Subject: Full-size humanoid robot for weightless cabins

Hello,

We are a small firm that builds research robots to order. Several groups that study crew help aboard space stations want a full-size humanoid robot for weightless work indoors. It should get about as the crew do: push off, drift at up to 0.3 m/s, catch a handrail of 20 mm round tube with one hand, and hook its feet under a foot bar. It never has to walk or stand. We expect to build five a year, and every customer will ask for changes.

It should stand between 1.5 and 1.9 m tall, weigh no more than 28 kg, and reach at least 650 mm from shoulder to fingertip. Our customers' motion software drives a figure with 54 joints, 15 of them in each hand, so we need those. The supply is 24 V, and a charge should last for an hour's work. It must see in depth what it reaches for, and talk with the crew.

Before any flight it will be tested on the ground, hanging in a sling. There it must hold 0.5 kg in each hand at arm's length, and lift a straight leg until it is level. The cabin is at 18 to 27 °C. Remember that warm air doesn't rise in orbit.

People work beside it. One stop button must cut all the drives, even if one switching part sticks, and shoulders, elbows, waist, hips and knees must then stay where they are. Approving the materials for flight is a later job.

This is a premium product: working well and being easy to repair come before price. We have lathes, mills, sheet-metal and welding benches, and an electronics room. Nearby suppliers do castings, mouldings, composites, printing in plastic and metal, laser cutting, gears, heat treatment and circuit boards.

Kind regards

---

## What weightlessness leaves of the loads

- **Catching a rail.** At 25 kg and 0.3 m/s, stopping within 100 mm takes 25 × 0.3² / (2 × 0.1) = 11 N. With the arm straight this asks 11 N × 0.67 m = 7.4 N m of the shoulder's swing, and 11 N × 0.11 m = 1.2 N m of the wrist.
- **Arm level in the sling, 0.5 kg in hand.** I estimate 0.7 kg for the twist drive, 0.8 for the upper arm, 0.6 for the forearm and 0.35 for the hand. The swing needs 9.81 × (0.7 × 0.04 + 0.8 × 0.18 + 0.6 × 0.40 + 0.85 × 0.655) = 9.5 N m. The sideways lift also carries the shoulder and needs about 10.7 N m.
- **Leg level in the sling.** About 18 N m at the hip, estimated from the parts' weights.
- **Legs swung sideways in the sling.** At 20° of lean the waist needs about 15 N m.

So the ground tests size the shoulder, waist and hip drives, not the flight.

## Where the 54 joints go

The hands take 30. I give each arm six (lift, swing, twist, elbow, forearm twist, wrist), each leg four (hip, knee, ankle, foot turn), the waist two and the neck two. The foot turns about the shin, to slip under a bar.

| Choice | Options | What decides |
|---|---|---|
| Hip | **one axis**; three, as in a walking robot | Three need four more drives. Reducers, motors and brakes alone add 4 × 0.61 = 2.4 kg, most of what is left below 28 kg, for movements that mainly walking needs. |
| Shoulder swing, arm twist, waist turn | servo straight on the joint; **worm set** | A large servo is rated 5 N m, against 9.5 for the swing, and goes slack without current. The worm set gives 12. |
| Hip and knee | worm set; **strain wave reducer with brake** | The worm set's peak of 20 N m barely covers 18. The reducer is rated 16 and peaks at 37. |
| Waist lean | worm set; **two lead screws** | The worm set's rated 12 N m is below 15. Two screws at 260 N on a 93 mm lever give 48. |
| Fingers | a servo in each joint; **one per finger, with links** | The middle segment has 23 mm between its joints. A 22 mm servo leaves no room for knuckles. |

## Drives that stay put

One 24 V servo, 1 N m at 420 rpm, turns most worms and screws. The worm set has module 2, 30 teeth and 41 mm between centres: 1 × 30 × 0.42 = 12.6 N m, which I rate at 12. The worm's thread climbs at 5°, so the wheel should not turn it back.

The shoulder lift has a 20 × 5 screw behind the trunk's rear plate. Its nut rides on a profile rail and pulls a 40 mm crank through a link. The servo here is geared to 1.5 N m, and the joint is rated 11. Elbow and nod use 12 × 3 screws, which swing with their servos. Their thread climbs at 5°. One of 12 × 5 would climb at 8° and be turned back more easily, though it would bend the elbow at 50° a second instead of 30.

Hips and knees share one module, 76 mm across. Its motor gives 0.28 × 100 × 0.7 = 19.6 N m, so the reducer sets the rating. The brake holds 0.35 × 100 = 35 N m without power. Wrist, forearm twist, head turn, ankle and foot turn have plain servos.

## Bones inside, covers outside

The leg covers are split and pierced, so they carry nothing. A 30 mm square aluminium tube runs down each thigh and shin, and the leg works with its covers off. The trunk hangs between two 3 mm plates, 84 mm apart. The arms carry less, so their frames are nylon.

Nylon grows with heat far more than a steel ring does. The 42 and 78 mm bearings therefore sit in corrugated spring rings, which keep their grip.

## A hand that hooks a rail

Four linear servos lie in the palm, and crossed links pass each one's motion on to three joints. With its joints bent about 65° each, a finger touches a 20 mm tube with all three segments, over some 130° of its girth. Behind each servo a spring gives way, so a blow on the finger's back folds it. The thumb has three small rotary servos.

## Five a year, each one different

| Pieces | Material | Process | What it asks of the shape |
|---|---|---|---|
| Covers, arm frames, pelvis, turntable, shoulder cases, hands | PA12 | sintered, painted; bearing seats machined | 2.4 mm cover walls, ways out for powder |
| Visor | tinted clear resin | printed, polished | faces that can be polished |
| Trunk plates, soles | aluminium 5052 | laser-cut | flat |
| Leg tubes | aluminium 6063 | sawn, drilled | straight, holes only |
| Module housings, hip flanges, knee brackets, ankle blocks, shoulder sliders | aluminium 6061 | milled | corners with a cutter's radius |
| Worm hubs, roll hubs, rotor shafts | aluminium 7075 | turned | round, few set-ups |
| Worms | steel C45 | turned, hardened, ground | ground journals |
| Axles | stainless 303 | turned, ground | one diameter, flat and groove |
| Links, thrust rings, washers | stainless 304 | laser-cut | flat |

Moulds can't pay at five sets a year, and each customer's changes would scrap them. Sintering needs none. Servos, reducers, motors, brakes, screws, worm wheels, bearings, camera, speaker and computer are bought.

## Heat, cables and the stop

A servo shut in under a cover has no rising air to cool it. The elbow and shoulder-lift servos each get a 40 mm fan, and two more serve the computer and chest. The drive servos are rated for 15% of the time, which suits short strokes and joints that hold unpowered.

A 200 Wh pack feeds eight fused branches. Each is a chain of cables, from one servo or driver to the next. The arm, leg and waist branches pass through the 12 mm bores of the worm hubs, so turning barely moves them.

Two contactors stand in series, and the stop button has a separate contact for each one's coil. If one sticks, the other still cuts the drives.

## Building and mending

The pelvis and turntable come first. The trunk is built on the bench, lowered on and hung on its roll hubs. Then come legs, trunk covers, head and arms. Each limb's covers go on last and come off with screws. The battery slides out forwards after two screws.

## Check against the brief

| Target | Verdict |
|---|---|
| 1.5 to 1.9 m tall | met: 1,710 mm |
| At most 28 kg | met by calculation: 25 kg |
| Reach 650 mm | met: 60 + 235 + 170 + 100 + 199 = 764 mm |
| 54 joints, 15 a hand | met in number, missed in control: the three joints of each finger bend together and can't be commanded singly. Can your customers' software work with one command a finger? If it can't, the hand needs a new design, with a drive for each finger joint |
| Push off, and catch a 20 mm rail, at 0.3 m/s | to be tested; every arm joint stays under its rating, and pushing off over 100 mm takes the same 11 N |
| Feet under a bar | to be tested; the foot turns ±20° |
| Hang in a sling | to be tested; four holes near the top of the trunk plates take it |
| 0.5 kg a hand at arm's length | to be tested: 9.5 of 12 N m in swing, and 10.7 of 11 in lift, where the rating is cautious: at 30% efficiency the screw pulls with 2π × 1.5 / 0.005 × 0.3 = 565 N, and on the crank's 38 mm lever with the arm raised this gives 21 N m |
| Straight leg level | met for short lifts only: 18 N m is under the peak of 37 but over the rated 16; the brake then holds it |
| An hour per charge | to be tested; electronics take 31 W, which leaves 169 W on average for the drives |
| 24 V; depth vision; speech | 24 V not shown: the pack gives 21 to 29 V, and the makers of all 24 V parts have to confirm that range before release. Depth camera, speaker and microphone are fitted; speech, and depth vision through the tinted visor, are to be tested |
| Stop despite one stuck part | met in the circuit's plan; to be tested |
| Joints hold after a stop | hips and knees met: the brakes hold 35 N m against the leg's 18; worms and screws, which all climb at about 5°, to be tested |
| Cooling in still air | to be tested at 27 °C, the cabin's warmest |
| Five a year, with changes | met: no moulds |
| Easy to repair | met for limb covers and battery, which come off with a few screws; missed for shoulders, roll hubs, thumb servos and ankle pins, see below |
| Price | not costed |

Weak spots:
- Wrists, forearm twists, thumbs, head turn, ankles and feet go slack after a stop; the brief doesn't ask these to hold. In the ground tests a strap ties the 0.5 kg to the forearm, since a slack hand can drop it. Two straps of 25 mm webbing come in the box with each robot. They are buckled tight just below the elbow, above the forearm's thickest part, so that they can't slide off over the hand; the elbow stays straight meanwhile.
- A shoulder comes out only after the trunk's front plate. Its axle must draw out forwards through the plate instead; how has to be worked out.
- The roll hubs are bonded into their bearings and have to be forced out. A sliding fit must replace the bond; its play has to be tested.
- The thumb servos are glued into their pockets, and the ankle pins into their bearings. Screwed clips and a sliding fit must replace the glue; their details have to be worked out.
- The nylon upper arm twists by an estimated 2.7° under 6 N m. Whether the hand still meets a rail is to be tested; if it doesn't, the frame's 3 mm box walls must become thicker.
- Painted nylon still has to pass the later approval for flight.

The model that follows doesn't show the straps, and doesn't have the changes to shoulder axles, roll hubs, thumb servos and ankle pins yet. Please hold its release until all four are made, the makers have confirmed the 21 to 29 V and you have answered the question about the fingers.

design.py (build123d, millimetres) builds the pieces and their assembly, and ends with product, the parts list, where each made piece names the folder of its shop programs. Its other words: bodies: what moves as one, the first standing still; joins: how the copies of a body hold; joints: a tree, each at 0 in the pose drawn; loops: pins that close a linkage; couples: gears, screws, belts and cables; cables: drawn only; order: each copy with the way it comes from, and how far; show: about six seconds of the product at work; yearly: how many are made in a year; spec: the ratings, loads, sizes and flows of such a product; drives: what moves each axis; tools: tool points with their payload; balances: it walks, flies, swims or balances. Part 1 of 6:

FILE: design.py
"""Full-size, free-flying humanoid with 54 joints: sintered nylon shells on aluminium plates and spars."""

import math
from bisect import bisect
from collections import defaultdict
from contextlib import contextmanager
from functools import cache
from itertools import accumulate

from build123d import *


def polar(radius, angle):
    return radius * math.cos(math.radians(angle)), radius * math.sin(math.radians(angle))


def circle_of(radius, count, first=0):
    return [polar(radius, first + 360 * k / count) for k in range(count)]


def pair(spots):
    """Each spot and its mirror image."""
    return [(s * p[0], *p[1:]) for p in spots for s in (1, -1)]


def both(span):
    return [span, (-span[1], -span[0])]


# ---- Skeleton. The robot faces -y; its left side, at +x, is drawn and the right side mirrors it.
FOOT_Z = 22  # O, foot turn
ANKLE_Z = FOOT_Z + 64  # N
SHIN, THIGH = 500, 370
KNEE_Z = ANKLE_Z + SHIN  # M
HIP_Z = KNEE_Z + THIGH  # L
YAW_Z = HIP_Z + 35  # J
ROLL_Z = YAW_Z + 95  # K, the trunk's origin
HIP_X, LEG_X = 100, 120
NOD_UP, TURN_UP = 460, 40  # H above K, I above H
NECK_Y = 15
LIFT_REACH, LIFT_LEAN = 280, 16  # A from K
LIFT_X, LIFT_Z = LIFT_REACH * math.sin(math.radians(LIFT_LEAN)), LIFT_REACH * math.cos(math.radians(LIFT_LEAN))
SWING_OUT, ARM_OUT, TWIST_DOWN = 80, 70, 60  # B from A, the arm's line from B, C below them
UPPER_ARM, FOREARM, WRIST = 235, 170, 100  # C to D, D to E, E to F
ARM_SPLAY, HAND_TURN = 4, 20

# ---- Walls and holes
WALL = 2.4  # sintered shells
BOSS, SINK, SLEEVE, SLEEVE_HOLE = 10, 6.6, 7, 7.4  # a shell's screw boss, the well in it, its sleeve, and the spar's hole for this
CLEAR = {2: 2.4, 2.2: 2.5, 2.5: 2.9, 2.9: 3.3, 3: 3.4, 3.5: 3.9, 4: 4.5, 4.2: 4.6, 5: 5.5}
PILOT = {2.2: 1.7, 2.9: 2.3, 3.5: 2.8, 4.2: 3.3}  # for thread-forming screws in nylon
PIN_BORE = 5.03  # reamed in metal, for a 5 mm pin to turn in
TIGHT = {d: round(d - 0.03, 2) for d in (2, 3, 4, 5, 6, 10)}  # reamed, for a pressed pin or axle
RUNNING = {2: 2.03, 3: 3.03, 4: 4.03, 5: 5.1}  # reamed or drilled in nylon, for a pin to turn or slide in
FITTED = {3: 3.02, 4: 4.02}  # reamed, for the shoulder of a screw that carries a horn's torque
SHOULDER_SCREWS, SHOULDER_THREAD = {3: (4, 2), 4: (5, 3)}, 2.5  # by the shoulder's size: its length, the thread; and the thread's length
THUMB_AXLE = (3, 30, 2, 3)  # a shoulder screw: across and long, its thread and the length of this
PLUG_PROUD = 11  # a Micro-Fit plug stands this far out of its socket
DOWEL, DOWEL_LONG, PULLER = 4, 16, 5  # ISO 2338; the depth of the M3 thread by which a large hinge pin is drawn
PITCH = {2: 0.4, 2.5: 0.45, 3: 0.5, 4: 0.7, 5: 0.8}
CAP_HEAD = {2: (3.8, 1.5), 2.5: (4.5, 2), 3: (5.5, 2.5), 4: (7, 3), 5: (8.5, 4)}  # ISO 4762: head, key
BEARINGS = {"686": (6, 13, 5), "6701": (12, 18, 4), "6800": (10, 19, 5), "3800": (10, 19, 7), "6806": (30, 42, 7), "3010": (30, 55, 10), "6812": (60, 78, 10)}  # bore, outside, width
BAND_FREE, BAND = 1, 0.8  # the waves of a tolerance ring, free and fitted: they follow the nylon through 97 K at 42 mm and 52 K at 78
BANDED = ("6806", "6812")  # these bearings sit in one
SEAT = {size: round(outside + 2 * BAND * (size in BANDED) - 0.05, 2) for size, (_, outside, _) in BEARINGS.items()}  # bored in nylon, for a pressed ring
SPIGOT = {size: (bore + 0.05) / 2 for size, (bore, _, _) in BEARINGS.items()}  # radius in nylon, for a pressed inner ring
JOURNAL, SMALL_JOURNAL = (BEARINGS["6806"][0] + 0.02) / 2, (BEARINGS["6800"][0] + 0.01) / 2  # radii in metal, for a pressed inner ring

# ---- Limb shells: rows (z, x0, x1, y0, y1, n) from the joint above, the foot's from the floor; x is outward
THIGH_ROWS = [(-380, -48, 51, -48, 48, 2.6), (-336, -58, 53, -52, 52, 2.6), (-296, -64, 54, -56, 56, 2.6), (-216, -74, 56, -63, 63, 2.5), (-136, -94, 57, -70, 71, 2.5), (-76, -106, 55, -73, 75, 2.5), (-16, -107, 49, -74, 75, 2.5), (30, -107, 41, -73, 73, 2.5), (74, -107, 31, -70, 70, 2.5)]
THIGH_TOP = [(31, 72), (27, 42, 90), (10, 4, 90), (-24, -28, 90), (-66, -49, 120), (-112, -60)]
THIGH_SLOTS = [[(51, -118, 2), (-14, -68, 5), (-14, -97, 4), (48, -146, 2)], [(49, -166, 2), (-10, -132, 5), (-7, -158, 4), (46, -191, 2)], [(43, -213, 2), (-1, -189, 5), (3, -214, 4), (40, -236, 3)], [(34, -254, 3), (7, -243, 4), (11, -268, 3), (29, -277, 4)]]
THIGH_REAR_SLOTS = [[(21, -119, 9), (21, -93, 9)], [(22, -220, 13), (22, -176, 13)]]  # daylight behind the upper three
THIGH_FRONT_SCREWS, THIGH_REAR_SCREWS, THIGH_SPAR_SCREWS = [(-83, -68), (-45, -321)], [(42, -76), (41, -293)], [(0, -123), (0, -280)]
SHIN_ROWS = [(-484, -40, 43, -32, 35, 2.4), (-446, -41, 44, -36, 39, 2.5), (-386, -44, 45, -41, 45, 2.6), (-306, -47, 48, -45, 52, 2.6), (-206, -50, 50, -48, 61, 2.6), (-126, -53, 49, -50, 62, 2.6), (-70, -55, 46, -51, 56, 2.7), (-52, -50, 40, -49, 51, 2.9), (-34, -41, 32, -45, 46, 3.2)]
SHIN_VENTS = [(-13, -165), (-13, -230), (-13, -288)]
SHIN_FRONT_SCREWS, SHIN_REAR_SCREWS, SHIN_SPAR_SCREWS = [(-21, -169), (-21, -292)], [(37, -97), (34, -340), (-32, -420)], [(0, -135), (0, -385)]
KNEE_BEND = 100  # the shells are cut back behind the knee by half of it each
BICEPS_ROWS = [(-201, -41, 42, -44, 44, 2.5), (-170, -46, 45, -49, 49, 2.5), (-120, -49, 48, -53, 53, 2.5), (-80, -49, 46, -53, 54, 2.5), (-35, -46, 42, -49, 48, 2.5), (-12, -41, 38, -42, 41, 2.5), (-2, -39, 37, -39, 39, 2.5)]
BICEPS_COLLAR = -10
BICEPS_TOP_SCREWS, BICEPS_SEAM_SCREWS, BICEPS_LOW_SCREWS = [(-24, -16), (0, -16), (24, -16)], [(-36, -92), (34, -92)], pair([(31, -183)])
FOREARM_ROWS = [(-258, -29, 29, -29, 29, 2.2), (-220, -32, 30, -30, 30, 2.3), (-190, -35, 31, -32, 32, 2.4), (-160, -40, 35, -37, 37, 2.4), (-130, -46, 43, -43, 43, 2.4), (-100, -50, 49, -46, 47, 2.5), (-70, -52, 54, -48, 48, 2.5), (-40, -48, 51, -47, 46, 2.6), (-10, -43, 46, -41, 41, 3), (4, -41, 44, -37, 38, 3.2)]
FOREARM_FRONT_SCREWS, FOREARM_FRAME_SCREWS = [(-33, -152), (-25, -186), (-22, -218)], pair([(29.5, -30)])
FOREARM_REAR_SCREWS = [(25, -186)]
FOOT_ROWS = [(3, -44, 65, -170, 62, 3), (24, -44, 65, -171, 63, 3), (40, -44, 65, -169, 63, 3), (50, -44, 64, -158, 62, 3), (57, -44, 62, -134, 61, 3), (66, -44, 59, -96, 58, 3), (78, -43, 55, -62, 54, 2.8), (95, -43, 48, -47, 49, 2.6)]

# ---- Head, from the turn axis I
HEAD_ROWS = [(z, -w, w, front, back, 2.3) for z, w, front, back in [(-104, 12, -103, -86), (-101, 24, -109, -76), (-90, 36, -115, -52), (-66, 51, -118, 0), (-42, 64, -119, 48), (-22, 71, -120, 70), (4, 77, -120, 81), (34, 80, -119, 85), (64, 78, -115, 81), (82, 73, -109, 74), (102, 61, -95, 60), (114, 48, -79, 44), (121, 33, -59, 24), (124, 12, -33, -3)]]
NECK_ROOM = [(0, -110), (86, -110), (53, -38), (53, -20), (0, -20)]  # the cone that the neck sweeps as the head nods and turns
HEAD_MIDDLE, HEAD_SEAM = (0, -18, 12), -8
PANEL_EDGE = [(0, -85), (29, -85, 14), (48, -24), (55, 40), (55, 72), (47, 107, 12), (0, 107)]
VISOR_EDGE = [(0, -25), (60, -24, 200), (95, -17), (95, 34), (72, 67, 30), (35, 75, 150), (0, 75)]
BAND_EDGE = [(0, 82), (45, 81, 120), (74, 72, 14), (79, 64), (92, 64), (80, 88, 14), (48, 96, 120), (0, 97)]
EAR_SCREW, EAR_X = (-30, 15), 83
HEAD_SCREWS, FRAME_FRONT, FRAME_BACK = pair([(28, 52)]), -76, 52

# ---- Trunk, from the roll axis K
PLATE_IN, PLATE = 42, 3  # the frame plates' inner faces and thickness
PLATE_OUT = PLATE_IN + PLATE
CHEST_ROWS = [(143, 144, 50), (160, 147, 61), (185, 150, 67), (215, 151, 66), (250, 152, 58), (285, 152, 42), (316, 152, 20)]  # z, half width, depth
CHEST_EDGE = [(0, 308), (38, 313, 150), (80, 306, 200), (115, 297), (115, 255), (149, 233), (149, 180, 100), (143, 144), (0, 144)]
CHEST_SCREWS = pair([(39, 303), (107, 291), (141, 200), (133, 160)])
STERNUM = [(0, 178, 8), (42, 154, 90), (92, 144), (92, 130), (0, 130)]
BACK_ROWS = [(z, -w, w, -200, back, n) for z, w, back, n in [(26, 128, 66, 5), (64, 137, 86, 6), (110, 140, 98, 8), (150, 145, 102, 8), (200, 150, 103, 7), (260, 170, 102, 7), (315, 185, 96, 7), (366, 185, 86, 7)]]
BACK_EDGE = [(0, 364), (30, 363), (78, 350, 200), (115, 334, 200), (151, 315, 4), (151, 20), (0, 20)]
BACK_SCREWS, STOP_AT, CHARGE_AT, CHARGE_PANEL, BACK_FLAT = pair([(33, 280), (70, 48)]), (0, 235), (0, 190), 2, 104
SHOULDER_GAP = (77, 188)  # the back cover is open before this y and above this z

# ---- Servos: the output is z, the front face z = 0, the long side +y
SERVO_HALF, SERVO_NEAR, SERVO_FAR, SERVO_DEEP = 12, 12, 34, 32
SERVO_EARS, EAR_THICK = [(0, -16.2), (0, 38.2)], 3
SERVO_HOLES, HORN_HOLES, HORN = pair([(9, -9), (9, 31)]), circle_of(7, 4, 45), 3
ENCODER_SOCKET, FACE_HOLES, FACE_DEEP = -14, pair([(9.5, 9.5), (9.5, -9.5)]), 7.5
SHAFT, SHAFT_FLAT, SHAFT_LONG, SERVO_PILOT = 6, 2, 20, 2  # the flat lies 2 from the axis
LARGE_HALF, LARGE_NEAR, LARGE_FAR, LARGE_DEEP = 15, 14, 44, 34
LARGE_HOLES, LARGE_HORN_HOLES = pair([(11, -10), (11, 40)]), circle_of(9, 4, 45)

# ---- Worm sets of B, C and J: the output is z, the worm lies along y at -x, its servo at -y
MODULE, TEETH, PRESSURE, BACKLASH, WHEEL_WIDE, WHEEL_RIM = 2, 30, 20, 0.2, 12, 65
WORM_PITCH, WORM_TURNS = 22, 4
WHEEL_PITCH, WORM_LEAD = MODULE * TEETH, math.pi * MODULE
WORM_X = (WHEEL_PITCH + WORM_PITCH) / 2
WORM_NECK, WORM_BEARING, WORM_END, WORM_SET_SCREW, WORM_SOCKET = 16, 28, 33, 23.5, 19  # the neck's diameter; the rest from the worm's middle
WORM_NUT, WORM_TAIL, WORM_RELIEF = WORM_BEARING + 7, 38.3, (9, 1.3)  # at the servo's end a nut M10 x 0.75 clamps the locating bearing
WORM_SEATS = [(SEAT["3800"], (0.02 - WORM_NUT, -0.02 - WORM_BEARING)), (BEARINGS["6800"][1], (WORM_BEARING - 0.5, WORM_END + 0.5))]  # the first pinches its ring, the second lets it float
WORM_HALF = [(WORM_NECK / 2, WORM_BEARING - 1.5), (WORM_NECK / 2 - 0.5, WORM_BEARING - 1), (6.3, WORM_BEARING - 1), (6.3, WORM_BEARING), (SMALL_JOURNAL, WORM_BEARING), (SMALL_JOURNAL, WORM_END - 0.4), (4.6, WORM_END), (0, WORM_END)]
WORM_TAIL_HALF = [*WORM_HALF[:5], (SMALL_JOURNAL, WORM_NUT - 0.8), (5, WORM_NUT), (5, WORM_TAIL - 0.5), (4.5, WORM_TAIL), (0, WORM_TAIL)]
BOX_BACK, BOX_SPLIT, BOX_FRONT, BOX_SERVO = -16.5, 14, 20, 41
REAR_BEARING, FRONT_BEARING, LINK_FACE, HUB_END, HUB_BOLT_SEAT = -14, 10.5, 21, 23.5, 31
HUB_BORE, HUB_FLANGE, WHEEL_BORE, WHEEL_SEAT, RING_BORE = 12, 52, 34, -2.5, 18
HUB_PILOT, HUB_WASHER, HUB_COLLAR, LIP = 30.1, (28.6, 1.5), 13.7, 16.5  # the lip stands behind the outer ring of a 19 mm bearing
HUB_BOLTS, HUB_DOWELS, WHEEL_BOLTS = circle_of(10.5, 4, 45), circle_of(10.5, 4), circle_of(22, 4, 45)
LID_SCREWS, LID_DOWELS = [(26.5, 26.5), (26.5, -26.5), (-56.5, 24), (-56.5, -30)], [(-12, -36.5), (-56.5, 32)]
PLUG_RELIEF = 0.3  # the lid seats on its flange and on the worm's bearings, not between them
BOX_ENCODER = Location(Plane((0, 0, -22.1), (0, -1, 0), (0, 0, 1)))

# ---- Screw drives of A, D, H and K: the screw is z, from its servo's face
LEAD, PISTON_LEAD, THREAD_START, COLLAR, COLLAR_SCREW = 5, 3, 20.5, 12, 17  # the thin screws of D and H need the smaller lead to climb at 5 degrees, as the thick ones do
CRADLE_PIVOT, CRADLE_HALF = 12, 18  # the pivot lies this far behind the servo's face
PIVOT_PIN = (SERVO_HALF + 0.7, SERVO_HALF + 20.7)  # at elbow and waist; 14 of it lie in the bracket
NUT_FLANGE, NUT_SCREWS = 3.5, pair([(10.6, 0)])
SQUARE_NUT = (25, 20)  # across, long
FLANGE_NUT = (20, 6, 15.5, 29)  # the elbow's: its square flange across and thick, its body across, its whole length
NUT_STOP, TUBE_HALF = FLANGE_NUT[0] / 2 + 1.5, 14  # two screws shut the T-slot behind that flange
THRUST_NUT, THRUST_BEARING, THRUST_RING, THRUST_HALF = (2.5, 5.5), (5.5, 12.5), (12.5, 14.5), 13
TONGUE, TONGUE_REACH = 8, 22

# ---- Encoder board: its chip is at the origin
BOARD = 1.6
ENCODER_X, ENCODER_Y, ENCODER_HOLES = (-16, 16), (-3.5, 11), pair([(13, 7)])
HUB_ENCODER_Y, HUB_ENCODER_BORE, HUB_ENCODER_HOLES = (-13, 22.5), 16, pair([(13, 18.5)])  # the one round a hollow hub
HALL_SENSORS = circle_of(13.5, 4, 45)  # under the rim of the ring magnet
AXLE, MAGNET = 10, (6, 2.5)
AXLE_SCREW, AXLE_SCREW_LONG, AXLE_FLAT, AXLE_FLAT_WIDE = 2.2, 9.5, 4, 5  # its tip bears on the flat, so that the magnet can't creep
AXLE_PROUD, CHEEK_BOSS, AXLE_GROOVE = 2, 4, (9.6, 1.1)  # an axle stands out of its bearing for a DIN 471 circlip, on which it stops

# ---- Shoulder, from A with x along the B axis
SWING_BOX = Location(Plane((SWING_OUT - 16, 0, 0), (0, 0, 1), (1, 0, 0)))
TWIST_BOX = Location(Plane((0, 0, 19 - TWIST_DOWN), (1, 0, 0), (0, 0, -1)))  # from the arm's corner
ARCH_BOX = Pos(-SWING_OUT - ARM_OUT, 0, 0) * SWING_BOX
TWIST_EDGE = [(37, -27), (37, 27, 15), (27, 37, 20), (-3, 39, 200), (-28, 36), (-29, 37), (-61, 37), (-61, -BOX_SERVO), (23, -BOX_SERVO)]
CRANK, CRANK_ANGLE, LINK, LINK_Y = 40, 110, 70, (31.5, 35.5)  # the crank's angle is from the screw's line
CRANK_PIN = polar(CRANK, LIFT_LEAN - 90 - CRANK_ANGLE - ARM_SPLAY)
LIFT_RANGE, SWING_RANGE, TWIST_RANGE = (-ARM_SPLAY, 70), (-30, 150), (-70, 70)

# ---- Upper arm, from C; forearm, from D; rotor, from F
ARM_TOP_Y, ARM_LUG_Y, RAIL = 22, 6, (18.5, 25.5)
ARM_BOX_Y, ARM_BOX_Z, ARM_BOX_WALL = (-3, 21), (-226, -120), 3  # a box joins the rails below the shell's window
ARM_THROAT, ARM_THROAT_TOP = 12.5, -170  # its room narrows toward the elbow, and still passes the hub's rear bolts and their driver
ELBOW_PIVOT, ELBOW_PIN, ELBOW_TUBE, ELBOW_LIP = (-22, -58), (-30, -25), 73, 6  # (y, z); the pin from the nut; what hooks round the nut's flange
CHEEK, ELBOW_R, ELBOW_RANGE = (26, 33), 17, (0, 90)
LIFT_AXLE_SCREW_Y, ELBOW_AXLE_SCREW_X = -32, sum(RAIL) / 2
ARM_CLIPS = {3.5: (-6.5, 24), 2: (0, 24)}  # by the size of the cable that each holds above the elbow
TWIST_PLATE, TWIST_BEARING, TWIST_SCREWS, TWIST_CABLES = 95, 52, pair([(29.5, 0)]), pair([(19, 22)])
FOREARM_SCREWS, FOREARM_LUG, FOREARM_CABLES = pair([(23, 22), (23, -22)]), 8, pair([(19, 6)])  # the housing stands on the four corners of the cheeks
FOREARM_BEARING, ROTOR_GROOVE = 103, (28.6, 1.6)  # the forearm's second bearing; for a DIN 471 circlip behind its first
PLUG_WAY, HORN_FLANGE = 14, SHOULDER_SCREWS[3][0]  # a USB-C plug of 12 x 6.5 passes
ROTOR_TOP = FOREARM + WRIST - TWIST_PLATE - SERVO_DEEP - HORN
WRIST_FACE, WRIST_WALL, WRIST_RANGE = SERVO_DEEP / 2, 5, (-40, 40)
WRIST_PLUGS = ((-10.3, 30), (-10.1, 10.1), (SERVO_FAR, SERVO_FAR + PLUG_PROUD + 14))  # room for both plugs and their bends, open the way the servo slides in

# ---- Hand, from F: the thumb is at +x, the palm faces -y
PALM_EDGE = [(-29, -19), (33, -19, 3), (39, -55, 40), (41, -97), (-48, -97), (-48, -42, 14), (-31, -27, 6)]
PALM_ROOM = [(-27, -23), (30, -23, 3), (36, -56, 40), (37, -87), (-45, -87), (-45, -44, 12), (-28, -29, 6)]
PALM_FRONT, PALM_FLOOR, PALM_BACK = -12.5, -10, 10
HAND_SCREWS, HAND_BOARD_AT = [(-17, -25), (27, -24.5), (17, -88), (-25, -88)], (-1, -62)
HAND_BOARD_HOLES = pair([(17, 0)])
FINGERS = {"index": (29, -101, 4.5, ""), "middle": (6.5, -105, 1, ""), "ring": (-16, -102, -3.5, ""), "little": (-37, -99, -10, "Little ")}  # x, z, splay, pieces
PHALANGES = {"": (43, 23, 28), "Little ": (34, 20, 21)}
FINGER_HALF, FINGER_R, KNUCKLE_HALF, FINGER_BEND = 7.5, 8, 4, 90
LINK_PIN, LINK_THICK, LINK_BORE = 3.9, 1.2, 2.03  # a link's pins lie this far along and across from their joints
ROD_Y, ROD_CASE, ROD_STROKE, ROD_ROOM = -4.7, (12, 52), 2 * LINK_PIN, 5.2  # the finger servo, and half the width of its pocket
SPRING_WIRE, SPRING_D, SPRING_COILS, SPRING_FREE, SPRING_FITTED = 0.9, 9.5, 4, 18.5, 15  # behind it: 9 N fitted, 30 N with the finger folded by a blow
BASE_END = ROD_CASE[1] + SPRING_FITTED + 1.6
BASE_SCREW = BASE_END + 2.6
THUMB_AXIS, THUMB_REACH, THUMB_RISE, THUMB_LINKS, THUMB_R = (24, -18, -38), 30, 20, (32, 36), 9.5
SADDLE, NOSE_Y, NOSE = (-15.6, 11.6), -5, (-7, 10)
THUMB_LEAD, THUMB_PORT = (15.3, -66.5), (5.5, -35)  # where the thumb servos' leads enter the palm
MICRO, MICRO_ARM = ((-4, 4), (-5, 17), (-14, 0)), (2, 9, 2.1)  # a thumb servo's case; its steel arm: half width, reach, height
HORN_SCREW_DEEP = 4.5  # its shaft is tapped M2 for the horn screw
HEEL = 6  # a knuckle's stop lies this far beyond its joint

# ---- Hip and knee module: z runs outward from the reducer's output face, the lug points along +y
SPAR, THIGH_WALL, SHIN_WALL, SPAR_START, SPAR_BOLTS = 30, 2, 1.5, 41, (9, 25)  # the bolts are from the spar's end
PLUG, ANKLE_PLUG = (SPAR - 2 * wall - 0.4 for wall in (THIGH_WALL, SHIN_WALL))  # they go into the raw tubes
MODULE_D, MODULE_Z, LUG_REACH, LUG_ROOT = 76, (6, 41), 74, 6.5
MODULE_MIDDLE = MODULE_Z[1] - PLUG / 2
BARREL_D, MODULE_RIB = 74, (19, 29)  # a rib of the full diameter runs round the barrel into the lug
LUG_BOLTS = [(0, SPAR_START + b) for b in SPAR_BOLTS]
REDUCER_D, REDUCER_Z, REDUCER_BOLTS, REDUCER_SEAT, RATIO = 64, (3, 21), circle_of(28, 6, 30), 6.2, 100
OUTPUT_D, OUTPUT_BOLTS, WAVE_Z = 44, circle_of(16, 6), (13, 20)
MODULE_FLOOR, INPUT_BEARING = 22, (22, 26)  # a partition lies between the reducer and this floor
STATOR_D, STACK_Z, WINDING_D, ROTOR_BORE, SHIELD_BORE = 50, (27, 35), 47, 26, 48
LEAD_NOTCH, NOTCH_ANGLES, NOTCH_FLOOR = 6.5, (60, 120), 35.5
MOTOR_BEARING, SHIELD_Z, SHIELD_SCREWS = 37, (39.5, 43.5), circle_of(33, 4)
BRAKE_HUB, BRAKE_TOP, BRAKE_SCREWS, CAP_TOP = (43.5, 48), 51.5, pair([(16.5, 0)]), 54.5
WAVE_SEAT, BRAKE_SEAT = (10, 4.4), (8, 3.5)  # bores with a flat, and how far this lies from the axis
MODULE_ENCODER = Pos(0, 0, CAP_TOP + 2.5 + BOARD) * Rot(0, 180, 0)
ROD_D, ROD_LONG, CUP_D, CUP_LONG = 4, 50, 9, 6  # a pin from the output carries the encoder's magnet
PELVIS_HALF, FLANGE_EARS, FLANGE_EAR, FLANGE_POCKET, FLANGE_WEB, SKIRT = 76, [(s * 42.5, t * 14) for s in (1, -1) for t in (1, -1)], 6, 60, 5, (66, 5.5)
FLANGE_BACK, PILOT_RIM = PELVIS_HALF - LEG_X + MODULE_MIDDLE, 2
BRACKET_THICK, BRACKET_WEB, BRACKET_SCREWS = 7, 3, [(0, -52), (0, -92)]
BRACKET_PAD, BRACKET_BORE, BRACKET_BORE_DEEP = (-105, -SPAR_START), 6.03, 7.5  # reamed for fitted bolts
BACKING, BACKING_HOLE = (25, 8), 6.2  # the flat bar behind the shin tube's wall
DRIVERS_AT, DRIVER_EAR = (-162, -238), 31
HIP_RANGE, KNEE_RANGE = (-20, 90), (0, KNEE_BEND)

# ---- Ankle, from N; foot, from the floor under O
ANKLE_FACE, ANKLE_WALL, ANKLE_TOP, FORK, FORK_BOSS = 19, (-21.5, -15), 77, (22, 27), 31
ANKLE_ROOF, ANKLE_ROOT, ANKLE_END, ANKLE_SEAT, ANKLE_SINK = LARGE_FAR + PLUG_PROUD + 15, 4, ANKLE_TOP + 33, 12.99, 3.3  # the servo's plugs and their bends lie under the roof
FORK_FLOOR, FORK_GUARD = (-26, -21), (33, 35.5)
ANKLE_PIN_END = (5.97, 5)  # across and long: the pin's plain end, e8, slides into its bearing, behind which no anvil reaches
PAD, SOLE_TOP, FOOT_BEARING, FOOT_CLAMP = 3, 6, (45, 55), 2
FOOT_SERVO, FOOT_SERVO_HOLES = Pos(0, 0, SOLE_TOP + LARGE_DEEP) * Rot(0, 0, 180), [(x, -y) for x, y in LARGE_HOLES]  # its plugs point to the toe
TOWER_D, TOWER_LIP, CLAMP_D, CAP_SCREWS = 72, 48, 36, circle_of(32, 8, 22.5)
FOOT_MIDDLE, SOLE_CORNERS = (10.5, -54), [(25, 108, 30), (43, 84, 60), (51, 35, 150)]
TOWER_SCREWS, COVER_SCREWS = pair([(20.5, 15), (20.5, -15)]), [(FOOT_MIDDLE[0] + x, FOOT_MIDDLE[1] + y) for x, y in pair([(34, 82), (37, -72)])]
SOLE_WINDOWS = [*[((FOOT_MIDDLE[0] + a, FOOT_MIDDLE[0] + b), y) for a, b in both((5, 29)) for y in ((-100, -62), (-146, -108))], ((31, 52), (-44, 14))]
PAD_WINDOW = [(-25, 20, 3), (-25, -112, 10), (-8, -148, 10), (29, -148, 10), (46, -112, 10), (46, 20, 3)]
ANKLE_RANGE, FOOT_RANGE = (-35, 35), (-20, 20)

# ---- The foot's bearing and the charging socket, as sold
CROSSED_ROLLER_BEARING_D = 30  # bore
CROSSED_ROLLER_BEARING_OD = 55  # outer diameter
CROSSED_ROLLER_BEARING_B = 10  # width
CROSSED_ROLLER_BEARING_PITCH = 42.1  # rollers' circle
CROSSED_ROLLER_BEARING_ROLLER = 3.8  # roller diameter, about
CROSSED_ROLLER_BEARING_SEAM = 55  # diameter at which the split shows
CIRCULAR_GX_RING = 2  # pins on the circle
CIRCULAR_GX_MID = 0  # pins in the middle, 0 or 1
CIRCULAR_GX_PC = 7.6  # pins' circle
CIRCULAR_GX_PIND = 2  # pin diameter
CIRCULAR_GX_THREAD = 16  # thread, pitch 1 mm
CIRCULAR_GX_FRONT = 11.5  # from the panel's back to the front end
CIRCULAR_GX_FLANGE = 19  # flange diameter
CIRCULAR_GX_FT = 2.5  # flange thickness
CIRCULAR_GX_REAR = 16  # diameter behind the flange
CIRCULAR_GX_BACK = 7.5  # from the panel's back to the insert's end
CIRCULAR_GX_CUP = 4.5  # length of the solder cups
CIRCULAR_GX_L = 23.5  # length overall
CIRCULAR_GX_INSIDE = 13.2  # bore for the plug
CIRCULAR_GX_NUT = 18  # nut across flats
CIRCULAR_GX_NUTT = 2  # nut thickness

# ---- Fitted bolts of the shin, ISO 7379 6 x 16
KNEE_BOLT_D = 6  # shoulder diameter, h8
KNEE_BOLT_L = 16  # shoulder length, +0.25 / 0
KNEE_BOLT_M = 5  # thread, major diameter
KNEE_BOLT_PITCH = 0.8  # thread pitch
KNEE_BOLT_B = 9.5  # thread length below the shoulder, neck included
KNEE_BOLT_NECK = 3.86  # neck diameter between thread and shoulder
KNEE_BOLT_NECKW = 2.4  # neck length, without thread
KNEE_BOLT_RELIEF = 2  # grinding relief under the head, where the shoulder doesn't guide
KNEE_BOLT_HEAD = 10  # head diameter
KNEE_BOLT_K = 4.5  # head height
KNEE_BOLT_HEX = 3  # hexagon socket, across flats
KNEE_BOLT_SOCKET = 2.4  # socket depth

# ---- Shoulder bolt of the lift link, 5 x 10
LINK_BOLT_D = 5  # shoulder diameter, h8
LINK_BOLT_L = 10  # shoulder length, +0.25 / 0
LINK_BOLT_M = 4  # thread, major diameter
LINK_BOLT_PITCH = 0.7  # thread pitch
LINK_BOLT_B = 8  # thread length below the shoulder, neck included
LINK_BOLT_NECK = 3  # neck diameter between thread and shoulder
LINK_BOLT_NECKW = 2  # neck length, without thread
LINK_BOLT_RELIEF = 1  # grinding relief under the head, where the shoulder doesn't guide
LINK_BOLT_HEAD = 9  # head diameter
LINK_BOLT_K = 4  # head height
LINK_BOLT_HEX = 2.5  # hexagon socket, across flats
LINK_BOLT_SOCKET = 2  # socket depth

# ---- Pelvis and waist, from K
PELVIS_TOP = HIP_Z + 20.5 - ROLL_Z
YAW_BOX = Pos(0, 0, PELVIS_TOP - BOX_SPLIT) * Rot(0, 0, 180)
PELVIS_BOTTOM, TABLE_Z = HIP_Z - 27 - ROLL_Z, (-90, -73)
PELVIS_PLAN = [(0, -50), (10, -50, 12), (17, -45), (30, -44.5, 30), (40, -48), (PELVIS_HALF, -48), (PELVIS_HALF, 48), (0, 48)]  # a round column between two flutes
TABLE_PLAN = [(0, -50), (25, -49.5), (50, -47), (100, -40), (110, -38), (110, 38), (100, 40), (50, 47), (25, 49.5), (0, 50)]
YAW_SCREWS, YAW_BEARING, RIM_HOLES = pair([(66, 32), (66, -32)]), YAW_Z - 6 - ROLL_Z, (-85, -58, 58, 85)
PEDESTAL, ROLL_BEARING, ROLL_HUB, ROLL_SCREWS = (28, 41), 34, (33.6, 54), circle_of(22, 6)
ROLL_HUB_POCKET = (22, ROLL_BEARING + 3)
ROLL_JOURNAL = (BEARINGS["6806"][0] - 0.04) / 2  # it slides into its bearing, behind which no anvil reaches
ROD_PIVOT, ROD_PIN = (98, -42), (111, 65)
ROD_BRACKET, PIN_STOP = 38, (7.5, PIVOT_PIN[1] + 1.2)  # the brackets' outer faces; a screw crosses the bore behind each pin
THIGH_RELIEF = [(-27, -ROD_BRACKET - 1), (1, -23), (20, -23), (20, -ROD_BRACKET - 1)]  # under the front pin: the thigh's shell swings in here
YAW_DOWELS = [(0, 43), (25, -40)]
YAW_RANGE, ROLL_RANGE = (-45, 45), (-20, 20)
RING_R, RING_FRONT, RING_SCREWS, START_AT = 69, -97, pair([(36, -36)]), (0, 9)

# ---- Trunk, from K
PLATE_LOW = [(0, -66, 58), (58, -40, 58), (62, 11, 6), (127, 26, 4), (136, 100), (143, 144), (148, 176)]
FRONT_EDGE = [*PLATE_LOW, (148, 232), (115, 255, 2), (115, 295, 2), (146, 295, 7), (154, 311, 8), (140, 319, 40), (110, 327, 100), (55, 331, 200), (16, 329, 3), (0, 318, 2)]
REAR_EDGE = [*PLATE_LOW[:3], (108, 23, 4), (125, 62), (137, 150), (137, 184, 4), (112, 218, 12), (126, 270, 40), (97, 314, 40), (55, 331, 40), (16, 329, 3), (0, 318, 2)]
PLAIN_HOLES = pair([(94, 60), (94, 28), (118, 28)])
SLING_HOLES = pair([(42, 318)])  # with the front plate's two collar holes they take a four-leg sling
BELLY, BELLY_SCREWS = ((-78, 78), (58, 190)), pair([(71, 65), (59, 183)])
POST_X, POST_Z, POST_SCREWS, TENONS = (18.5, 28), (250, 329), pair([(23.3, 258), (23.3, 300)]), pair([(23.3, 316)])
LIFT_SCREW_Y, LIFT_SERVO, SLOT, SLOT_WIDE = 65, 127, (23, 104), 13  # along the screw, below A
GUIDE_IN, GUIDE_AT, GUIDE_LONG, GUIDE_SCREWS = 29.5, 62.5, 112, [(-40, 0), (0, 0), (40, 0)]  # a miniature profile rail, size 15, lies inboard of the screw
GUIDE_SECTION, GUIDE_SEAT = (15, 10, 12.6), 5.5  # wide, high, between the ball tracks; under its screws' heads
CARRIAGE, CARRIAGE_Z, CARRIAGE_HOLES = (58.8, 32, 43.4), (4, 16), pair([(12.5, 12.5), (12.5, -12.5)])  # long, wide, its steel block
NUT_UP, SLIDER_HALF, SLIDER_POST, SLIDER_BORE = 7, 16.5, 5, (5.02, 5.7)  # the nut lies above the link's bolt, whose shoulder enters a reamed bore
SLIDER_Z = (LINK_Y[1] + 0.2 - LIFT_SCREW_Y, -16.5, PLATE_OUT + CARRIAGE_Z[1] - LIFT_SCREW_Y, 4.5, 14)  # from the screw's axis: post, floor, the arm's two faces, lugs
SLIDER_SCREWS = [(x, GUIDE_IN + y) for x, y in CARRIAGE_HOLES]
SLIDER_EDGE, SLIDER_SLOT_END, SLIDER_WAY = GUIDE_IN - CARRIAGE[1] / 2 - 0.2, SQUARE_NUT[0] / 2 + 4.2, 21  # where the arm begins and the nut's slot ends; the screw's way through the lugs
HOLDER, HOLDER_FLANGE, HOLDER_SPIGOT, HOLDER_SCREWS = 50, 48, 26, circle_of(17, 3, 270)
MOUNT_SCREWS = [(y, z) for y in (-6, 28) for z in (-18, 3)]
LIFT_LINE = Pos(LIFT_X, LIFT_SCREW_Y, LIFT_Z) * Location(Plane((0, 0, 0), (0, 1, 0), (-math.sin(math.radians(LIFT_LEAN)), 0, math.cos(math.radians(LIFT_LEAN)))))
TRAY, TRAY_FRONT, PACK = ((-117, 117), (73, 139)), -112, ((-108, 108), (80, 132))
PACK_GRIP = ((-102, -76), (94, 118))  # a window in each side of the tray, through which a thumb slides the pack out
PACK_BACK = -PLATE_OUT - 7  # the tray's floor keeps the pack off the screw heads
SURROUND_SCREWS, TRAY_SCREWS, PACK_SCREWS = pair([(76, 47), (122, 96)]), pair([(96, 124)]), pair([(94, -85)])
BUSH_AT, BUSH_HOLE = (0, 44), 10  # the start button's lead passes the front plate here
COMPUTER_AT, COMPUTER_EARS = (0, 207), pair([(49, 32), (49, -32)])
CONTROLLER_AT, CONTROLLER_HOLES = (0, 10, 136), pair([(36, 21), (36, -21)])  # it comes out through the front plate's window
POWER_AT, POWER_SIZE, POWER_HOLES, STANDOFF = (0, 122), (116, 96), pair([(54, 44), (54, -44)]), 8

POWER_ROW, POWER_INLET = 33, (-30.6, -37)  # the plugs, in the board's own plane
BRANCH_FUSES = {"left shoulder": 7.5, "left arm": 7.5, "left leg": 10, "neck": 5, "waist": 7.5, "right leg": 10, "right arm": 7.5, "right shoulder": 7.5}
POWER_BRANCHES = {name: 13 * (k - 3.5) for k, name in enumerate(BRANCH_FUSES)}
POWER_PLUGS = {"start": (-28, -23), "stop": (-30, 2), "computer": (-42, -23), "controller": (-40.75, -13), "charger": (32, -42), "fans": (-44, -33)}

# ---- Fans, 40 x 10: the inlet is z = 0 and they blow toward -z
FAN, FAN_THICK, FAN_BORE, FAN_HOLES, FAN_SEAT = 40, 10, 37.4, pair([(16, 16), (16, -16)]), 7.5
FAN_SCREWS = FAN_HOLES[::3]
FAN_LEADS, FAN_LEAD_AT = ((-1.25, "red rubber"), (1.25, "black rubber")), 8.5  # they leave the frame so far behind the inlet
BACK_FAN, ARM_FAN, CHEST_FAN = (102, 94, 128), (-1, 48, -58), (104, 176)  # at the lift servo, at the elbow servo, and in the front plate
COMPUTER_TOP = 30

# ---- Neck, from K; head frame, from I
NOD_PIVOT, NOD_LEVER, NECK_TUBE, NECK_CHEEK, NOD_PLATE = (-19, 286), 37, 110, (17.5, 24.5), 20
NECK_CLIPS = [(3, (8, 25), (12.5, 25)), (3, (-8, 25), (-12.5, 25)), (3, (-6, 18), (-12.5, 18)), (2, (2, 11), (2, 5.5))]  # cable, its place, the clip's foot
NOD_RANGE, TURN_RANGE = (-25, 25), (-70, 70)
DECK, CAMERA_Z, CAMERA_SCREWS, SPEAKER_Z, SPEAKER_EARS = (42, 46), 26, pair([(22.5, 0)]), 72, pair([(24, 0)])

# ======================================================================== features

ADD, CUT, KEEP = Mode.ADD, Mode.SUBTRACT, Mode.INTERSECT
SKETCH = {"x": Plane.YZ, "y": Plane.XZ, "z": Plane.XY}  # a sketch across x has (y, z), across y (x, z), across z (x, y)
AXES = {"x": Vector(1, 0, 0), "y": Vector(0, 1, 0), "z": Vector(0, 0, 1)}


def whole(half):
    """A symmetric outline from its +x half."""
    return [*half, *[(-p[0], *p[1:]) for p in reversed(half) if p[0]]]


def outline(corners):
    """A sketch through corners (a, b), or (a, b, radius) where they are rounded."""
    spots, edges, ends = [Vector(c[0], c[1]) for c in corners], [], []
    for k, corner in enumerate(corners):
        here = spots[k]
        if len(corner) < 3:
            ends.append((here, here))
            continue
        back, on = (spots[k - 1] - here).normalized(), (spots[(k + 1) % len(spots)] - here).normalized()
        half, radius = math.radians(back.get_angle(on)) / 2, corner[2]
        ends.append((here + back * (radius / math.tan(half)), here + on * (radius / math.tan(half))))
        edges.append(Edge.make_three_point_arc(ends[k][0], here + (back + on).normalized() * (radius / math.sin(half) - radius), ends[k][1]))
    edges += [Edge.make_line(ends[k - 1][1], ends[k][0]) for k in range(len(ends)) if (ends[k - 1][1] - ends[k][0]).length > 1e-5]
    return Face(Wire(edges))


def hull(*discs):
    """A sketch stretched round discs (a, b, radius) that are listed anticlockwise."""
    ways = [math.degrees(math.atan2(q[1] - p[1], q[0] - p[0]) - math.acos((p[2] - q[2]) / math.dist(p[:2], q[:2]))) for p, q in zip(discs, discs[1:] + discs[:1])]
    rim = lambda disc, way: Vector(disc[:2]) + Vector(polar(disc[2], way))
    edges = []
    for k, disc in enumerate(discs):
        edges.append(Edge.make_three_point_arc(rim(disc, ways[k - 1]), rim(disc, ways[k - 1] + (ways[k] - ways[k - 1]) % 360 / 2), rim(disc, ways[k])))
        edges.append(Edge.make_line(rim(disc, ways[k]), rim(discs[(k + 1) % len(discs)], ways[k])))
    return Face(Wire(edges))


def oblong(a, b, radius=0):
    return outline([(p, q, radius) if radius else (p, q) for p, q in ((a[0], b[0]), (a[1], b[0]), (a[1], b[1]), (a[0], b[1]))])


def disc(d, at=(0, 0)):
    return Face(Wire.make_circle(d / 2, Plane((*at, 0))))


def prism(axis, sketch, span):
    sketch = sketch if isinstance(sketch, Face) else outline(sketch)
    return Solid.extrude((SKETCH[axis] * sketch).translate(AXES[axis] * span[0]), AXES[axis] * (span[1] - span[0]))


def pad(axis, sketch, *spans, mode=ADD):
    """Extrudes a sketch along the axis over each span."""
    add([prism(axis, sketch, span) for span in spans], mode=mode)


def pocket(axis, sketch, *spans):
    pad(axis, sketch, *spans, mode=CUT)


def block(x, y, z, radius=0, mode=ADD):
    pad("z", oblong(x, y, radius), z, mode=mode)


def boss(axis, d, span, spots=((0, 0),), mode=ADD):
    add([prism(axis, disc(d, spot), span) for spot in spots], mode=mode)


def hole(axis, d, span, spots=((0, 0),)):
    boss(axis, d, span, spots, CUT)


def turned(profile, axis="z", mode=ADD):
    """Revolves a profile of (radius, height) about the axis."""
    plane = {"z": Plane.XZ, "y": Plane.XY, "x": Plane((0, 0, 0), (0, 1, 0), (0, 0, -1))}[axis]
    add(Solid.revolve(plane * outline(profile), 360, Axis((0, 0, 0), AXES[axis])), mode=mode)


def seat(axis, d, mouth, floor, spot=(0, 0)):
    """A round seat from its mouth to its floor, with a lead-in."""
    lead = math.copysign(0.5, floor - mouth)
    with Locations(SKETCH[axis].from_local_coords(spot)):
        turned([(0, mouth), (d / 2 + 0.5, mouth), (d / 2, mouth + lead), (d / 2, floor), (0, floor)], axis, CUT)


def cable_clip(d, spot, foot, span):
    """An open ring that grips an upright cable, on a stem from its foot."""
    beyond = (2 * spot[0] - foot[0], 2 * spot[1] - foot[1])
    with BuildPart(mode=Mode.PRIVATE) as clip:
        pad("z", hull((*foot, d / 2 + 1.2), (*spot, d / 2 + 1.2)), span)
        hole("z", d + 0.2, span, [spot])
        pocket("z", hull((*spot, 0.35 * d), (*beyond, 0.35 * d)), span)
    add(clip.part)


def threaded(section, lead, turns, start):
    """A right-hand screw along z: its section turns once in each lead."""
    one = Solid.extrude_linear_with_rotation(section, (0, 0, 0), (0, 0, lead / 2), 180)
    flanks = [f for f in one.faces() if f.geom_type != GeomType.PLANE]
    faces = [Pos(0, 0, start + k * lead / 2) * Rot(0, 0, 180 * k) * f for k in range(2 * turns) for f in flanks]
    return Solid(Shell([*faces, Pos(0, 0, start) * section, Pos(0, 0, start + turns * lead) * section])).fix()


def mirrored(part):
    with BuildPart() as other:
        add(mirror(part, Plane.YZ, mode=Mode.PRIVATE))
    return other.part


# ======================================================================== sculpted bodies
# A row is (z, x0, x1, y0, y1, n): the section at height z; n is 2 for an ellipse and 6 for a nearly square one.


def arc_of(x0, x1, y_mid, y_far, n, z):
    """Half a section, from x1 round y_far to x0."""
    turns = [k * math.pi / 400 for k in range(401)]
    fine = [Vector((x0 + x1) / 2 + (x1 - x0) / 2 * math.copysign(abs(math.cos(t)) ** (2 / n), math.cos(t)), y_mid + (y_far - y_mid) * (abs(math.sin(t)) ** (2 / n) if 0 < k < 400 else 0), z) for k, t in enumerate(turns)]
    run = [0, *accumulate((b - a).length for a, b in zip(fine, fine[1:]))]
    spots = [(bisect(run, s := run[-1] * k / 12) - 1, s) for k in range(1, 12)]
    points = [fine[0], *(fine[i] + (fine[i + 1] - fine[i]) * ((s - run[i]) / (run[i + 1] - run[i])) for i, s in spots), fine[-1]]
    way = Vector(0, math.copysign(run[-1] / 12, y_far - y_mid), 0)
    return Edge.make_spline(points, [way, -way], parameters=list(range(13)), scale=False)


def even(rows, count):
    """Rows at even steps, on curves that pass through the given ones without overshooting."""
    steps = [math.hypot(b[0] - a[0], max(abs(v - u) for u, v in zip(a[1:5], b[1:5]))) for a, b in zip(rows, rows[1:])]
    rates = [[(v - u) / h for u, v in zip(a, b)] for a, b, h in zip(rows, rows[1:], steps)]
    slopes = [rates[0], *([2 * p * q / (p + q) if p * q > 0 else 0 for p, q in zip(a, b)] for a, b in zip(rates, rates[1:])), rates[-1]]
    out = []
    for i in range(count):
        s, k = i * sum(steps) / (count - 1), 0
        while k < len(steps) - 1 and s > steps[k]:
            s, k = s - steps[k], k + 1
        t, h = s / steps[k], steps[k]
        out.append([(1 + 2 * t) * (1 - t) ** 2 * a + t * (1 - t) ** 2 * h * p + t * t * (3 - 2 * t) * b + t * t * (t - 1) * h * q for a, b, p, q in zip(rows[k], rows[k + 1], slopes[k], slopes[k + 1])])
    return out


def inset(rows, wall):
    """The rows of the room behind a wall, which runs 1 past both ends."""
    near = [(rows[max(k - 1, 0)], rows[min(k + 1, len(rows) - 1)]) for k in range(len(rows))]
    rows = [[r[0], *(r[i] + wall * math.hypot(1, (b[i] - a[i]) / (b[0] - a[0])) * (1 if i % 2 else -1) for i in range(1, 5)), r[5]] for r, (a, b) in zip(rows, near)]
    rows[0][0], rows[-1][0] = rows[0][0] - 1, rows[-1][0] + 1
    return rows


def body(rows, wall=0, side=0, seam=0, count=18):
    """A smooth solid through the rows, or the room inside its wall; side -1 or 1 gives the half before or behind y = seam."""
    sections, rows = [], even(rows, count)
    for z, x0, x1, y0, y1, n in inset(rows, wall) if wall else rows:
        mid = seam - side * bool(wall) if side else (y0 + y1) / 2
        halves = [arc_of(x0, x1, mid, far, n, z) for far, s in ((y0, -1), (y1, 1)) if side in (0, s)]
        sections.append(Wire([*halves, Edge.make_line((x0, mid, z), (x1, mid, z))] if side else halves))
    return Solid.make_loft(sections)

def half_shell(rows, side, through=(), into=(), seam=0):
    """A front (-1) or rear (1) half. Its bosses are (x, z, y of the foot, screw): the screw goes through them, or into them."""
    span = lambda a, b=200: sorted((side * a, side * b))
    sections, outer = [], even(rows, 18)
    for row, room in zip(outer, inset(outer, WALL)):
        arcs = [arc_of(r[1], r[2], seam, r[3 if side < 0 else 4], r[5], row[0]) for r in (row, room)]
        sections.append(Wire([*arcs, *[Edge.make_line(arcs[0] @ t, arcs[1] @ t) for t in (0, 1)]]))
    add(Solid.make_loft(sections))
    within = body(rows, WALL / 2, side, seam)
    add([prism("y", disc(BOSS, (x, z)), span(foot)) & within for x, z, foot, _ in [*through, *into]])
    for x, z, foot, d in through:
        hole("y", CLEAR[d], span(foot - 1, foot + 3), [(x, z)])
        hole("y", SINK + d - 2.9, span(foot + 2.5), [(x, z)])
    for x, z, foot, d in into:
        if foot:  # a sleeve reaches through the spar to the other half, so that the screw can't squeeze the tube
            boss("y", SLEEVE, (-foot, foot), [(x, z)])
        hole("y", PILOT[d], span(-foot - 1, (12 if d > 3 else 8) - foot), [(x, z)])


# ======================================================================== standard parts
# Screws without their points, pins with one lead-in and without their knurl, and bearings without edge radii
# Every machine screw goes in with thread lock, or has a lock nut.


def hexagon(flats):
    return outline(circle_of(flats / math.sqrt(3), 6))


@cache
def make_cap_screw(d, length):
    head, key = CAP_HEAD[d]
    with BuildPart() as screw:
        turned([(0, -length), (d / 2, -length), (d / 2, 0), (head / 2, 0), (head / 2, d), (0, d)])
        pocket("z", hexagon(key), (0.45 * d, d))
    return screw.part


@cache
def make_button_screw(d, length):
    with BuildPart() as screw:
        turned([(0, -length), (d / 2, -length), (d / 2, 0), (0.95 * d, 0), (0.6 * d, 0.55 * d), (0, 0.55 * d)])
        pocket("z", hexagon(d / 2 + 0.5), (0.2 * d, d))
    return screw.part


@cache
def make_tapping_screw(d, length):
    with BuildPart() as screw:
        turned([(0, -length), (d / 2, -length), (d / 2, 0), (0.95 * d, 0), (0.8 * d, 0.83 * d), (0, 0.83 * d)])
        pocket("z", outline([(s * a * d, s * b * d) for s in (1, -1) for a, b in ((0.5, -0.1), (0.5, 0.1), (0.1, 0.1), (0.1, 0.5), (-0.1, 0.5), (-0.1, 0.1))]), (0.35 * d, d))
    return screw.part


@cache
def make_set_screw():
    with BuildPart() as screw:
        turned([(0, -4), (1.5, -4), (2, -3.5), (2, 0), (0, 0)])
        pocket("z", hexagon(2), (-1.5, 0))
    return screw.part


@cache
def make_shoulder_bolt(d):
    length, thread = SHOULDER_SCREWS[d]
    tip, r = -length - SHOULDER_THREAD, d / 2
    with BuildPart() as screw:
        turned([(0, tip), (thread / 2, tip), (thread / 2, -length), (r, -length), (r, 0), (r + 1, 0), (r + 1, 2), (0, 2)])
        pocket("z", hexagon(r + 0.5), (0.6, 2))
    return screw.part


@cache
def make_thumb_axle():
    d, length, thread, reach = THUMB_AXLE
    with BuildPart() as screw:
        turned([(0, -length - reach), (thread / 2, -length - reach), (thread / 2, -length), (d / 2, -length), (d / 2, 0), (2.5, 0), (2.5, 2), (0, 2)])
        pocket("z", hexagon(2), (0.9, 2))
    return screw.part


def make_knee_bolt_screw():
    down = (Align.CENTER, Align.CENTER, Align.MAX)
    with BuildPart() as screw:
        with Locations((0, 0, KNEE_BOLT_L + KNEE_BOLT_K)):
            Cylinder(KNEE_BOLT_HEAD / 2, KNEE_BOLT_K, align=down)
        chamfer(screw.edges().group_by(Axis.Z)[-1], 0.04 * KNEE_BOLT_HEAD)
        with BuildSketch(Plane.XY.offset(KNEE_BOLT_L + KNEE_BOLT_K)):
            RegularPolygon(KNEE_BOLT_HEX / 2, 6, major_radius=False)
        extrude(amount=-KNEE_BOLT_SOCKET, mode=Mode.SUBTRACT)
        with Locations((0, 0, KNEE_BOLT_L)):
            Cylinder(0.47 * KNEE_BOLT_D, KNEE_BOLT_RELIEF, align=down)
        with Locations((0, 0, KNEE_BOLT_L - KNEE_BOLT_RELIEF)):
            Cylinder(KNEE_BOLT_D / 2, KNEE_BOLT_L - KNEE_BOLT_RELIEF, align=down)  # the ground shoulder
        chamfer(screw.edges().group_by(Axis.Z)[0], 0.03 * KNEE_BOLT_D)
        Cylinder(KNEE_BOLT_NECK / 2, KNEE_BOLT_NECKW, align=down)
        with Locations((0, 0, -KNEE_BOLT_NECKW)):
            Cylinder(KNEE_BOLT_M / 2, KNEE_BOLT_B - KNEE_BOLT_NECKW, align=down)  # the thread, at its major diameter
        chamfer(screw.edges().group_by(Axis.Z)[0], 0.6 * KNEE_BOLT_PITCH)
    return screw.part


def make_link_bolt_screw():
    down = (Align.CENTER, Align.CENTER, Align.MAX)
    with BuildPart() as screw:
        with Locations((0, 0, LINK_BOLT_L + LINK_BOLT_K)):
            Cylinder(LINK_BOLT_HEAD / 2, LINK_BOLT_K, align=down)
        chamfer(screw.edges().group_by(Axis.Z)[-1], 0.04 * LINK_BOLT_HEAD)
        with BuildSketch(Plane.XY.offset(LINK_BOLT_L + LINK_BOLT_K)):
            RegularPolygon(LINK_BOLT_HEX / 2, 6, major_radius=False)
        extrude(amount=-LINK_BOLT_SOCKET, mode=Mode.SUBTRACT)
        with Locations((0, 0, LINK_BOLT_L)):
            Cylinder(0.47 * LINK_BOLT_D, LINK_BOLT_RELIEF, align=down)
        with Locations((0, 0, LINK_BOLT_L - LINK_BOLT_RELIEF)):
            Cylinder(LINK_BOLT_D / 2, LINK_BOLT_L - LINK_BOLT_RELIEF, align=down)  # the ground shoulder
        chamfer(screw.edges().group_by(Axis.Z)[0], 0.03 * LINK_BOLT_D)
        Cylinder(LINK_BOLT_NECK / 2, LINK_BOLT_NECKW, align=down)
        with Locations((0, 0, -LINK_BOLT_NECKW)):
            Cylinder(LINK_BOLT_M / 2, LINK_BOLT_B - LINK_BOLT_NECKW, align=down)  # the thread, at its major diameter
        chamfer(screw.edges().group_by(Axis.Z)[0], 0.6 * LINK_BOLT_PITCH)
    return screw.part


@cache
def make_tolerance_ring(size):
    """A corrugated spring strip, drawn as the plain sleeve that it fills when fitted."""
    _, outside, width = BEARINGS[size]
    r = outside / 2
    with BuildPart() as ring:
        turned([(r + 0.5, 0), (r + BAND, 0), (r + BAND, width), (r + 0.5, width), (r - 0.02, width - 1), (r - 0.02, 1)])
    return ring.part


@cache
def make_fan():
    """Its rotor is drawn at rest, in one with the frame."""
    with BuildPart() as fan:
        block((-FAN / 2, FAN / 2), (-FAN / 2, FAN / 2), (-FAN_THICK, 0), 3.5)
        hole("z", FAN_BORE, (-FAN_THICK, 0))
        hole("z", 3.5, (-FAN_THICK, 0), FAN_HOLES)
        boss("z", 21, (-FAN_THICK, -1))
        with PolarLocations(0, 3, 30):  # struts
            block((10, 19.5), (-1, 1), (-FAN_THICK, 2 - FAN_THICK))
        with PolarLocations(0, 7):  # blades
            pad("x", [(-3.5, -7), (-2.3, -7), (3.5, -1.5), (2.3, -1.5)], (9, 17.6))
    return fan.part


def fan_seat(skirt):
    """In a cover: a pocket for a fan, under a grille that keeps fingers out."""
    half, floor = FAN / 2 + 0.3, FAN_SEAT - WALL
    block((-half - 2, half + 2), (-half - 2, half + 2), (-skirt, FAN_SEAT), 5)
    block((-half, half), (-half, half), (-FAN_THICK - 1, 0), 3, CUT)
    hole("z", FAN_BORE, (0, floor))
    for y, reach in ((0, 16), (6.5, 14.5), (-6.5, 14.5), (13, 9), (-13, 9)):
        pocket("z", hull((-reach, y, 2.4), (reach, y, 2.4)), (floor, FAN_SEAT + 5))
    hole("z", PILOT[2.9], (0, FAN_SEAT - 1), FAN_HOLES)


@cache
def make_thrust_nut():
    with BuildPart() as nut:
        pad("z", hexagon(14), THRUST_NUT)
        hole("z", 10, THRUST_NUT)
    return nut.part


@cache
def make_lock_nut():
    with BuildPart() as nut:
        pad("z", hexagon(8), (0, 4.7))
        turned([(0, 4.7), (3.75, 4.7), (3.2, 6.2), (0, 6.2)])
        hole("z", 5, (0, 6.2))
    return nut.part


@cache
def make_pin(d, length):
    with BuildPart() as pin:
        turned([(0, 0), (0.4 * d, 0), (d / 2, 0.1 * d), (d / 2, length), (0, length)])
        if d >= 5:
            hole("z", 3, (length - PULLER, length))
    return pin.part


@cache
def make_ankle_pin():
    across, long = ANKLE_PIN_END
    with BuildPart() as pin:
        add(make_pin(6, 14))
        pocket("z", (disc(across + 1) - disc(across)).face(), (0, long))
    return pin.part


@cache
def make_inner_ring(size):
    bore, outside, width = BEARINGS[size]
    r, rim = bore / 2, bore / 2 + 0.16 * (outside - bore)
    with BuildPart() as ring:
        turned([(r, 0), (rim, 0), (rim, width), (r, width)])
    return ring.part


@cache
def make_outer_ring(size):
    """With its balls and seals."""
    bore, outside, width = BEARINGS[size]
    inside, lip, r = bore / 2 + 0.16 * (outside - bore) + 0.1, outside / 2 - 0.16 * (outside - bore), outside / 2
    with BuildPart() as ring:
        turned([(inside, 0.3), (lip, 0.3), (lip, 0), (r, 0), (r, width), (lip, width), (lip, width - 0.3), (inside, width - 0.3)])
    return ring.part


def make_crossed_roller_bearing_outer_ring():
    p, h, c = CROSSED_ROLLER_BEARING_PITCH / 2, CROSSED_ROLLER_BEARING_ROLLER * 0.707, CROSSED_ROLLER_BEARING_B / 2
    with BuildPart() as ring:
        with BuildSketch(Plane.XZ):
            with BuildLine():  # the V is the rollers' track
                Polyline((p + 0.25, 0), (CROSSED_ROLLER_BEARING_OD / 2, 0), (CROSSED_ROLLER_BEARING_OD / 2, CROSSED_ROLLER_BEARING_B), (p + 0.25, CROSSED_ROLLER_BEARING_B), (p + 0.25, c + h), (p + 0.25 + h, c), (p + 0.25, c - h), close=True)
            make_face()
        revolve(axis=Axis.Z)
        chamfer(ring.edges().filter_by(GeomType.CIRCLE).group_by(SortBy.RADIUS)[-1], CROSSED_ROLLER_BEARING_B * 0.05)
        with BuildSketch(Plane.XZ):  # the seam, if this is the split ring
            with Locations((CROSSED_ROLLER_BEARING_SEAM / 2, c)):
                Rectangle(0.8, CROSSED_ROLLER_BEARING_B * 0.04)
        revolve(axis=Axis.Z, mode=Mode.SUBTRACT)
    return ring.part


def make_crossed_roller_bearing_inner_ring():
    p, h, c = CROSSED_ROLLER_BEARING_PITCH / 2, CROSSED_ROLLER_BEARING_ROLLER * 0.707, CROSSED_ROLLER_BEARING_B / 2
    with BuildPart() as ring:
        with BuildSketch(Plane.XZ):
            with BuildLine():  # the row of crossed rollers is drawn as one ridge on this ring
                Polyline((CROSSED_ROLLER_BEARING_D / 2, 0), (p - 0.25, 0), (p - 0.25, c - h), (p, c - h), (p + h, c), (p, c + h), (p - 0.25, c + h), (p - 0.25, CROSSED_ROLLER_BEARING_B), (CROSSED_ROLLER_BEARING_D / 2, CROSSED_ROLLER_BEARING_B), close=True)
            make_face()
        revolve(axis=Axis.Z)
        chamfer(ring.edges().filter_by(GeomType.CIRCLE).group_by(SortBy.RADIUS)[0], CROSSED_ROLLER_BEARING_B * 0.05)
        with BuildSketch(Plane.XZ):  # the seam, if this is the split ring
            with Locations((CROSSED_ROLLER_BEARING_SEAM / 2, c)):
                Rectangle(0.8, CROSSED_ROLLER_BEARING_B * 0.04)
        revolve(axis=Axis.Z, mode=Mode.SUBTRACT)
    return ring.part


@cache
def make_circlip():
    with BuildPart() as clip:  # DIN 471, 10 x 1
        boss("z", 12.5, (0, 1), [(0, 0.36)])
        block((-4.2, 4.2), (-7.2, -3), (0, 1), 1)
        hole("z", 9.6, (0, 1))
        block((-1.2, 1.2), (-9, 0), (0, 1), mode=CUT)
        hole("z", 1.5, (0, 1), pair([(2.7, -5.9)]))
    return clip.part
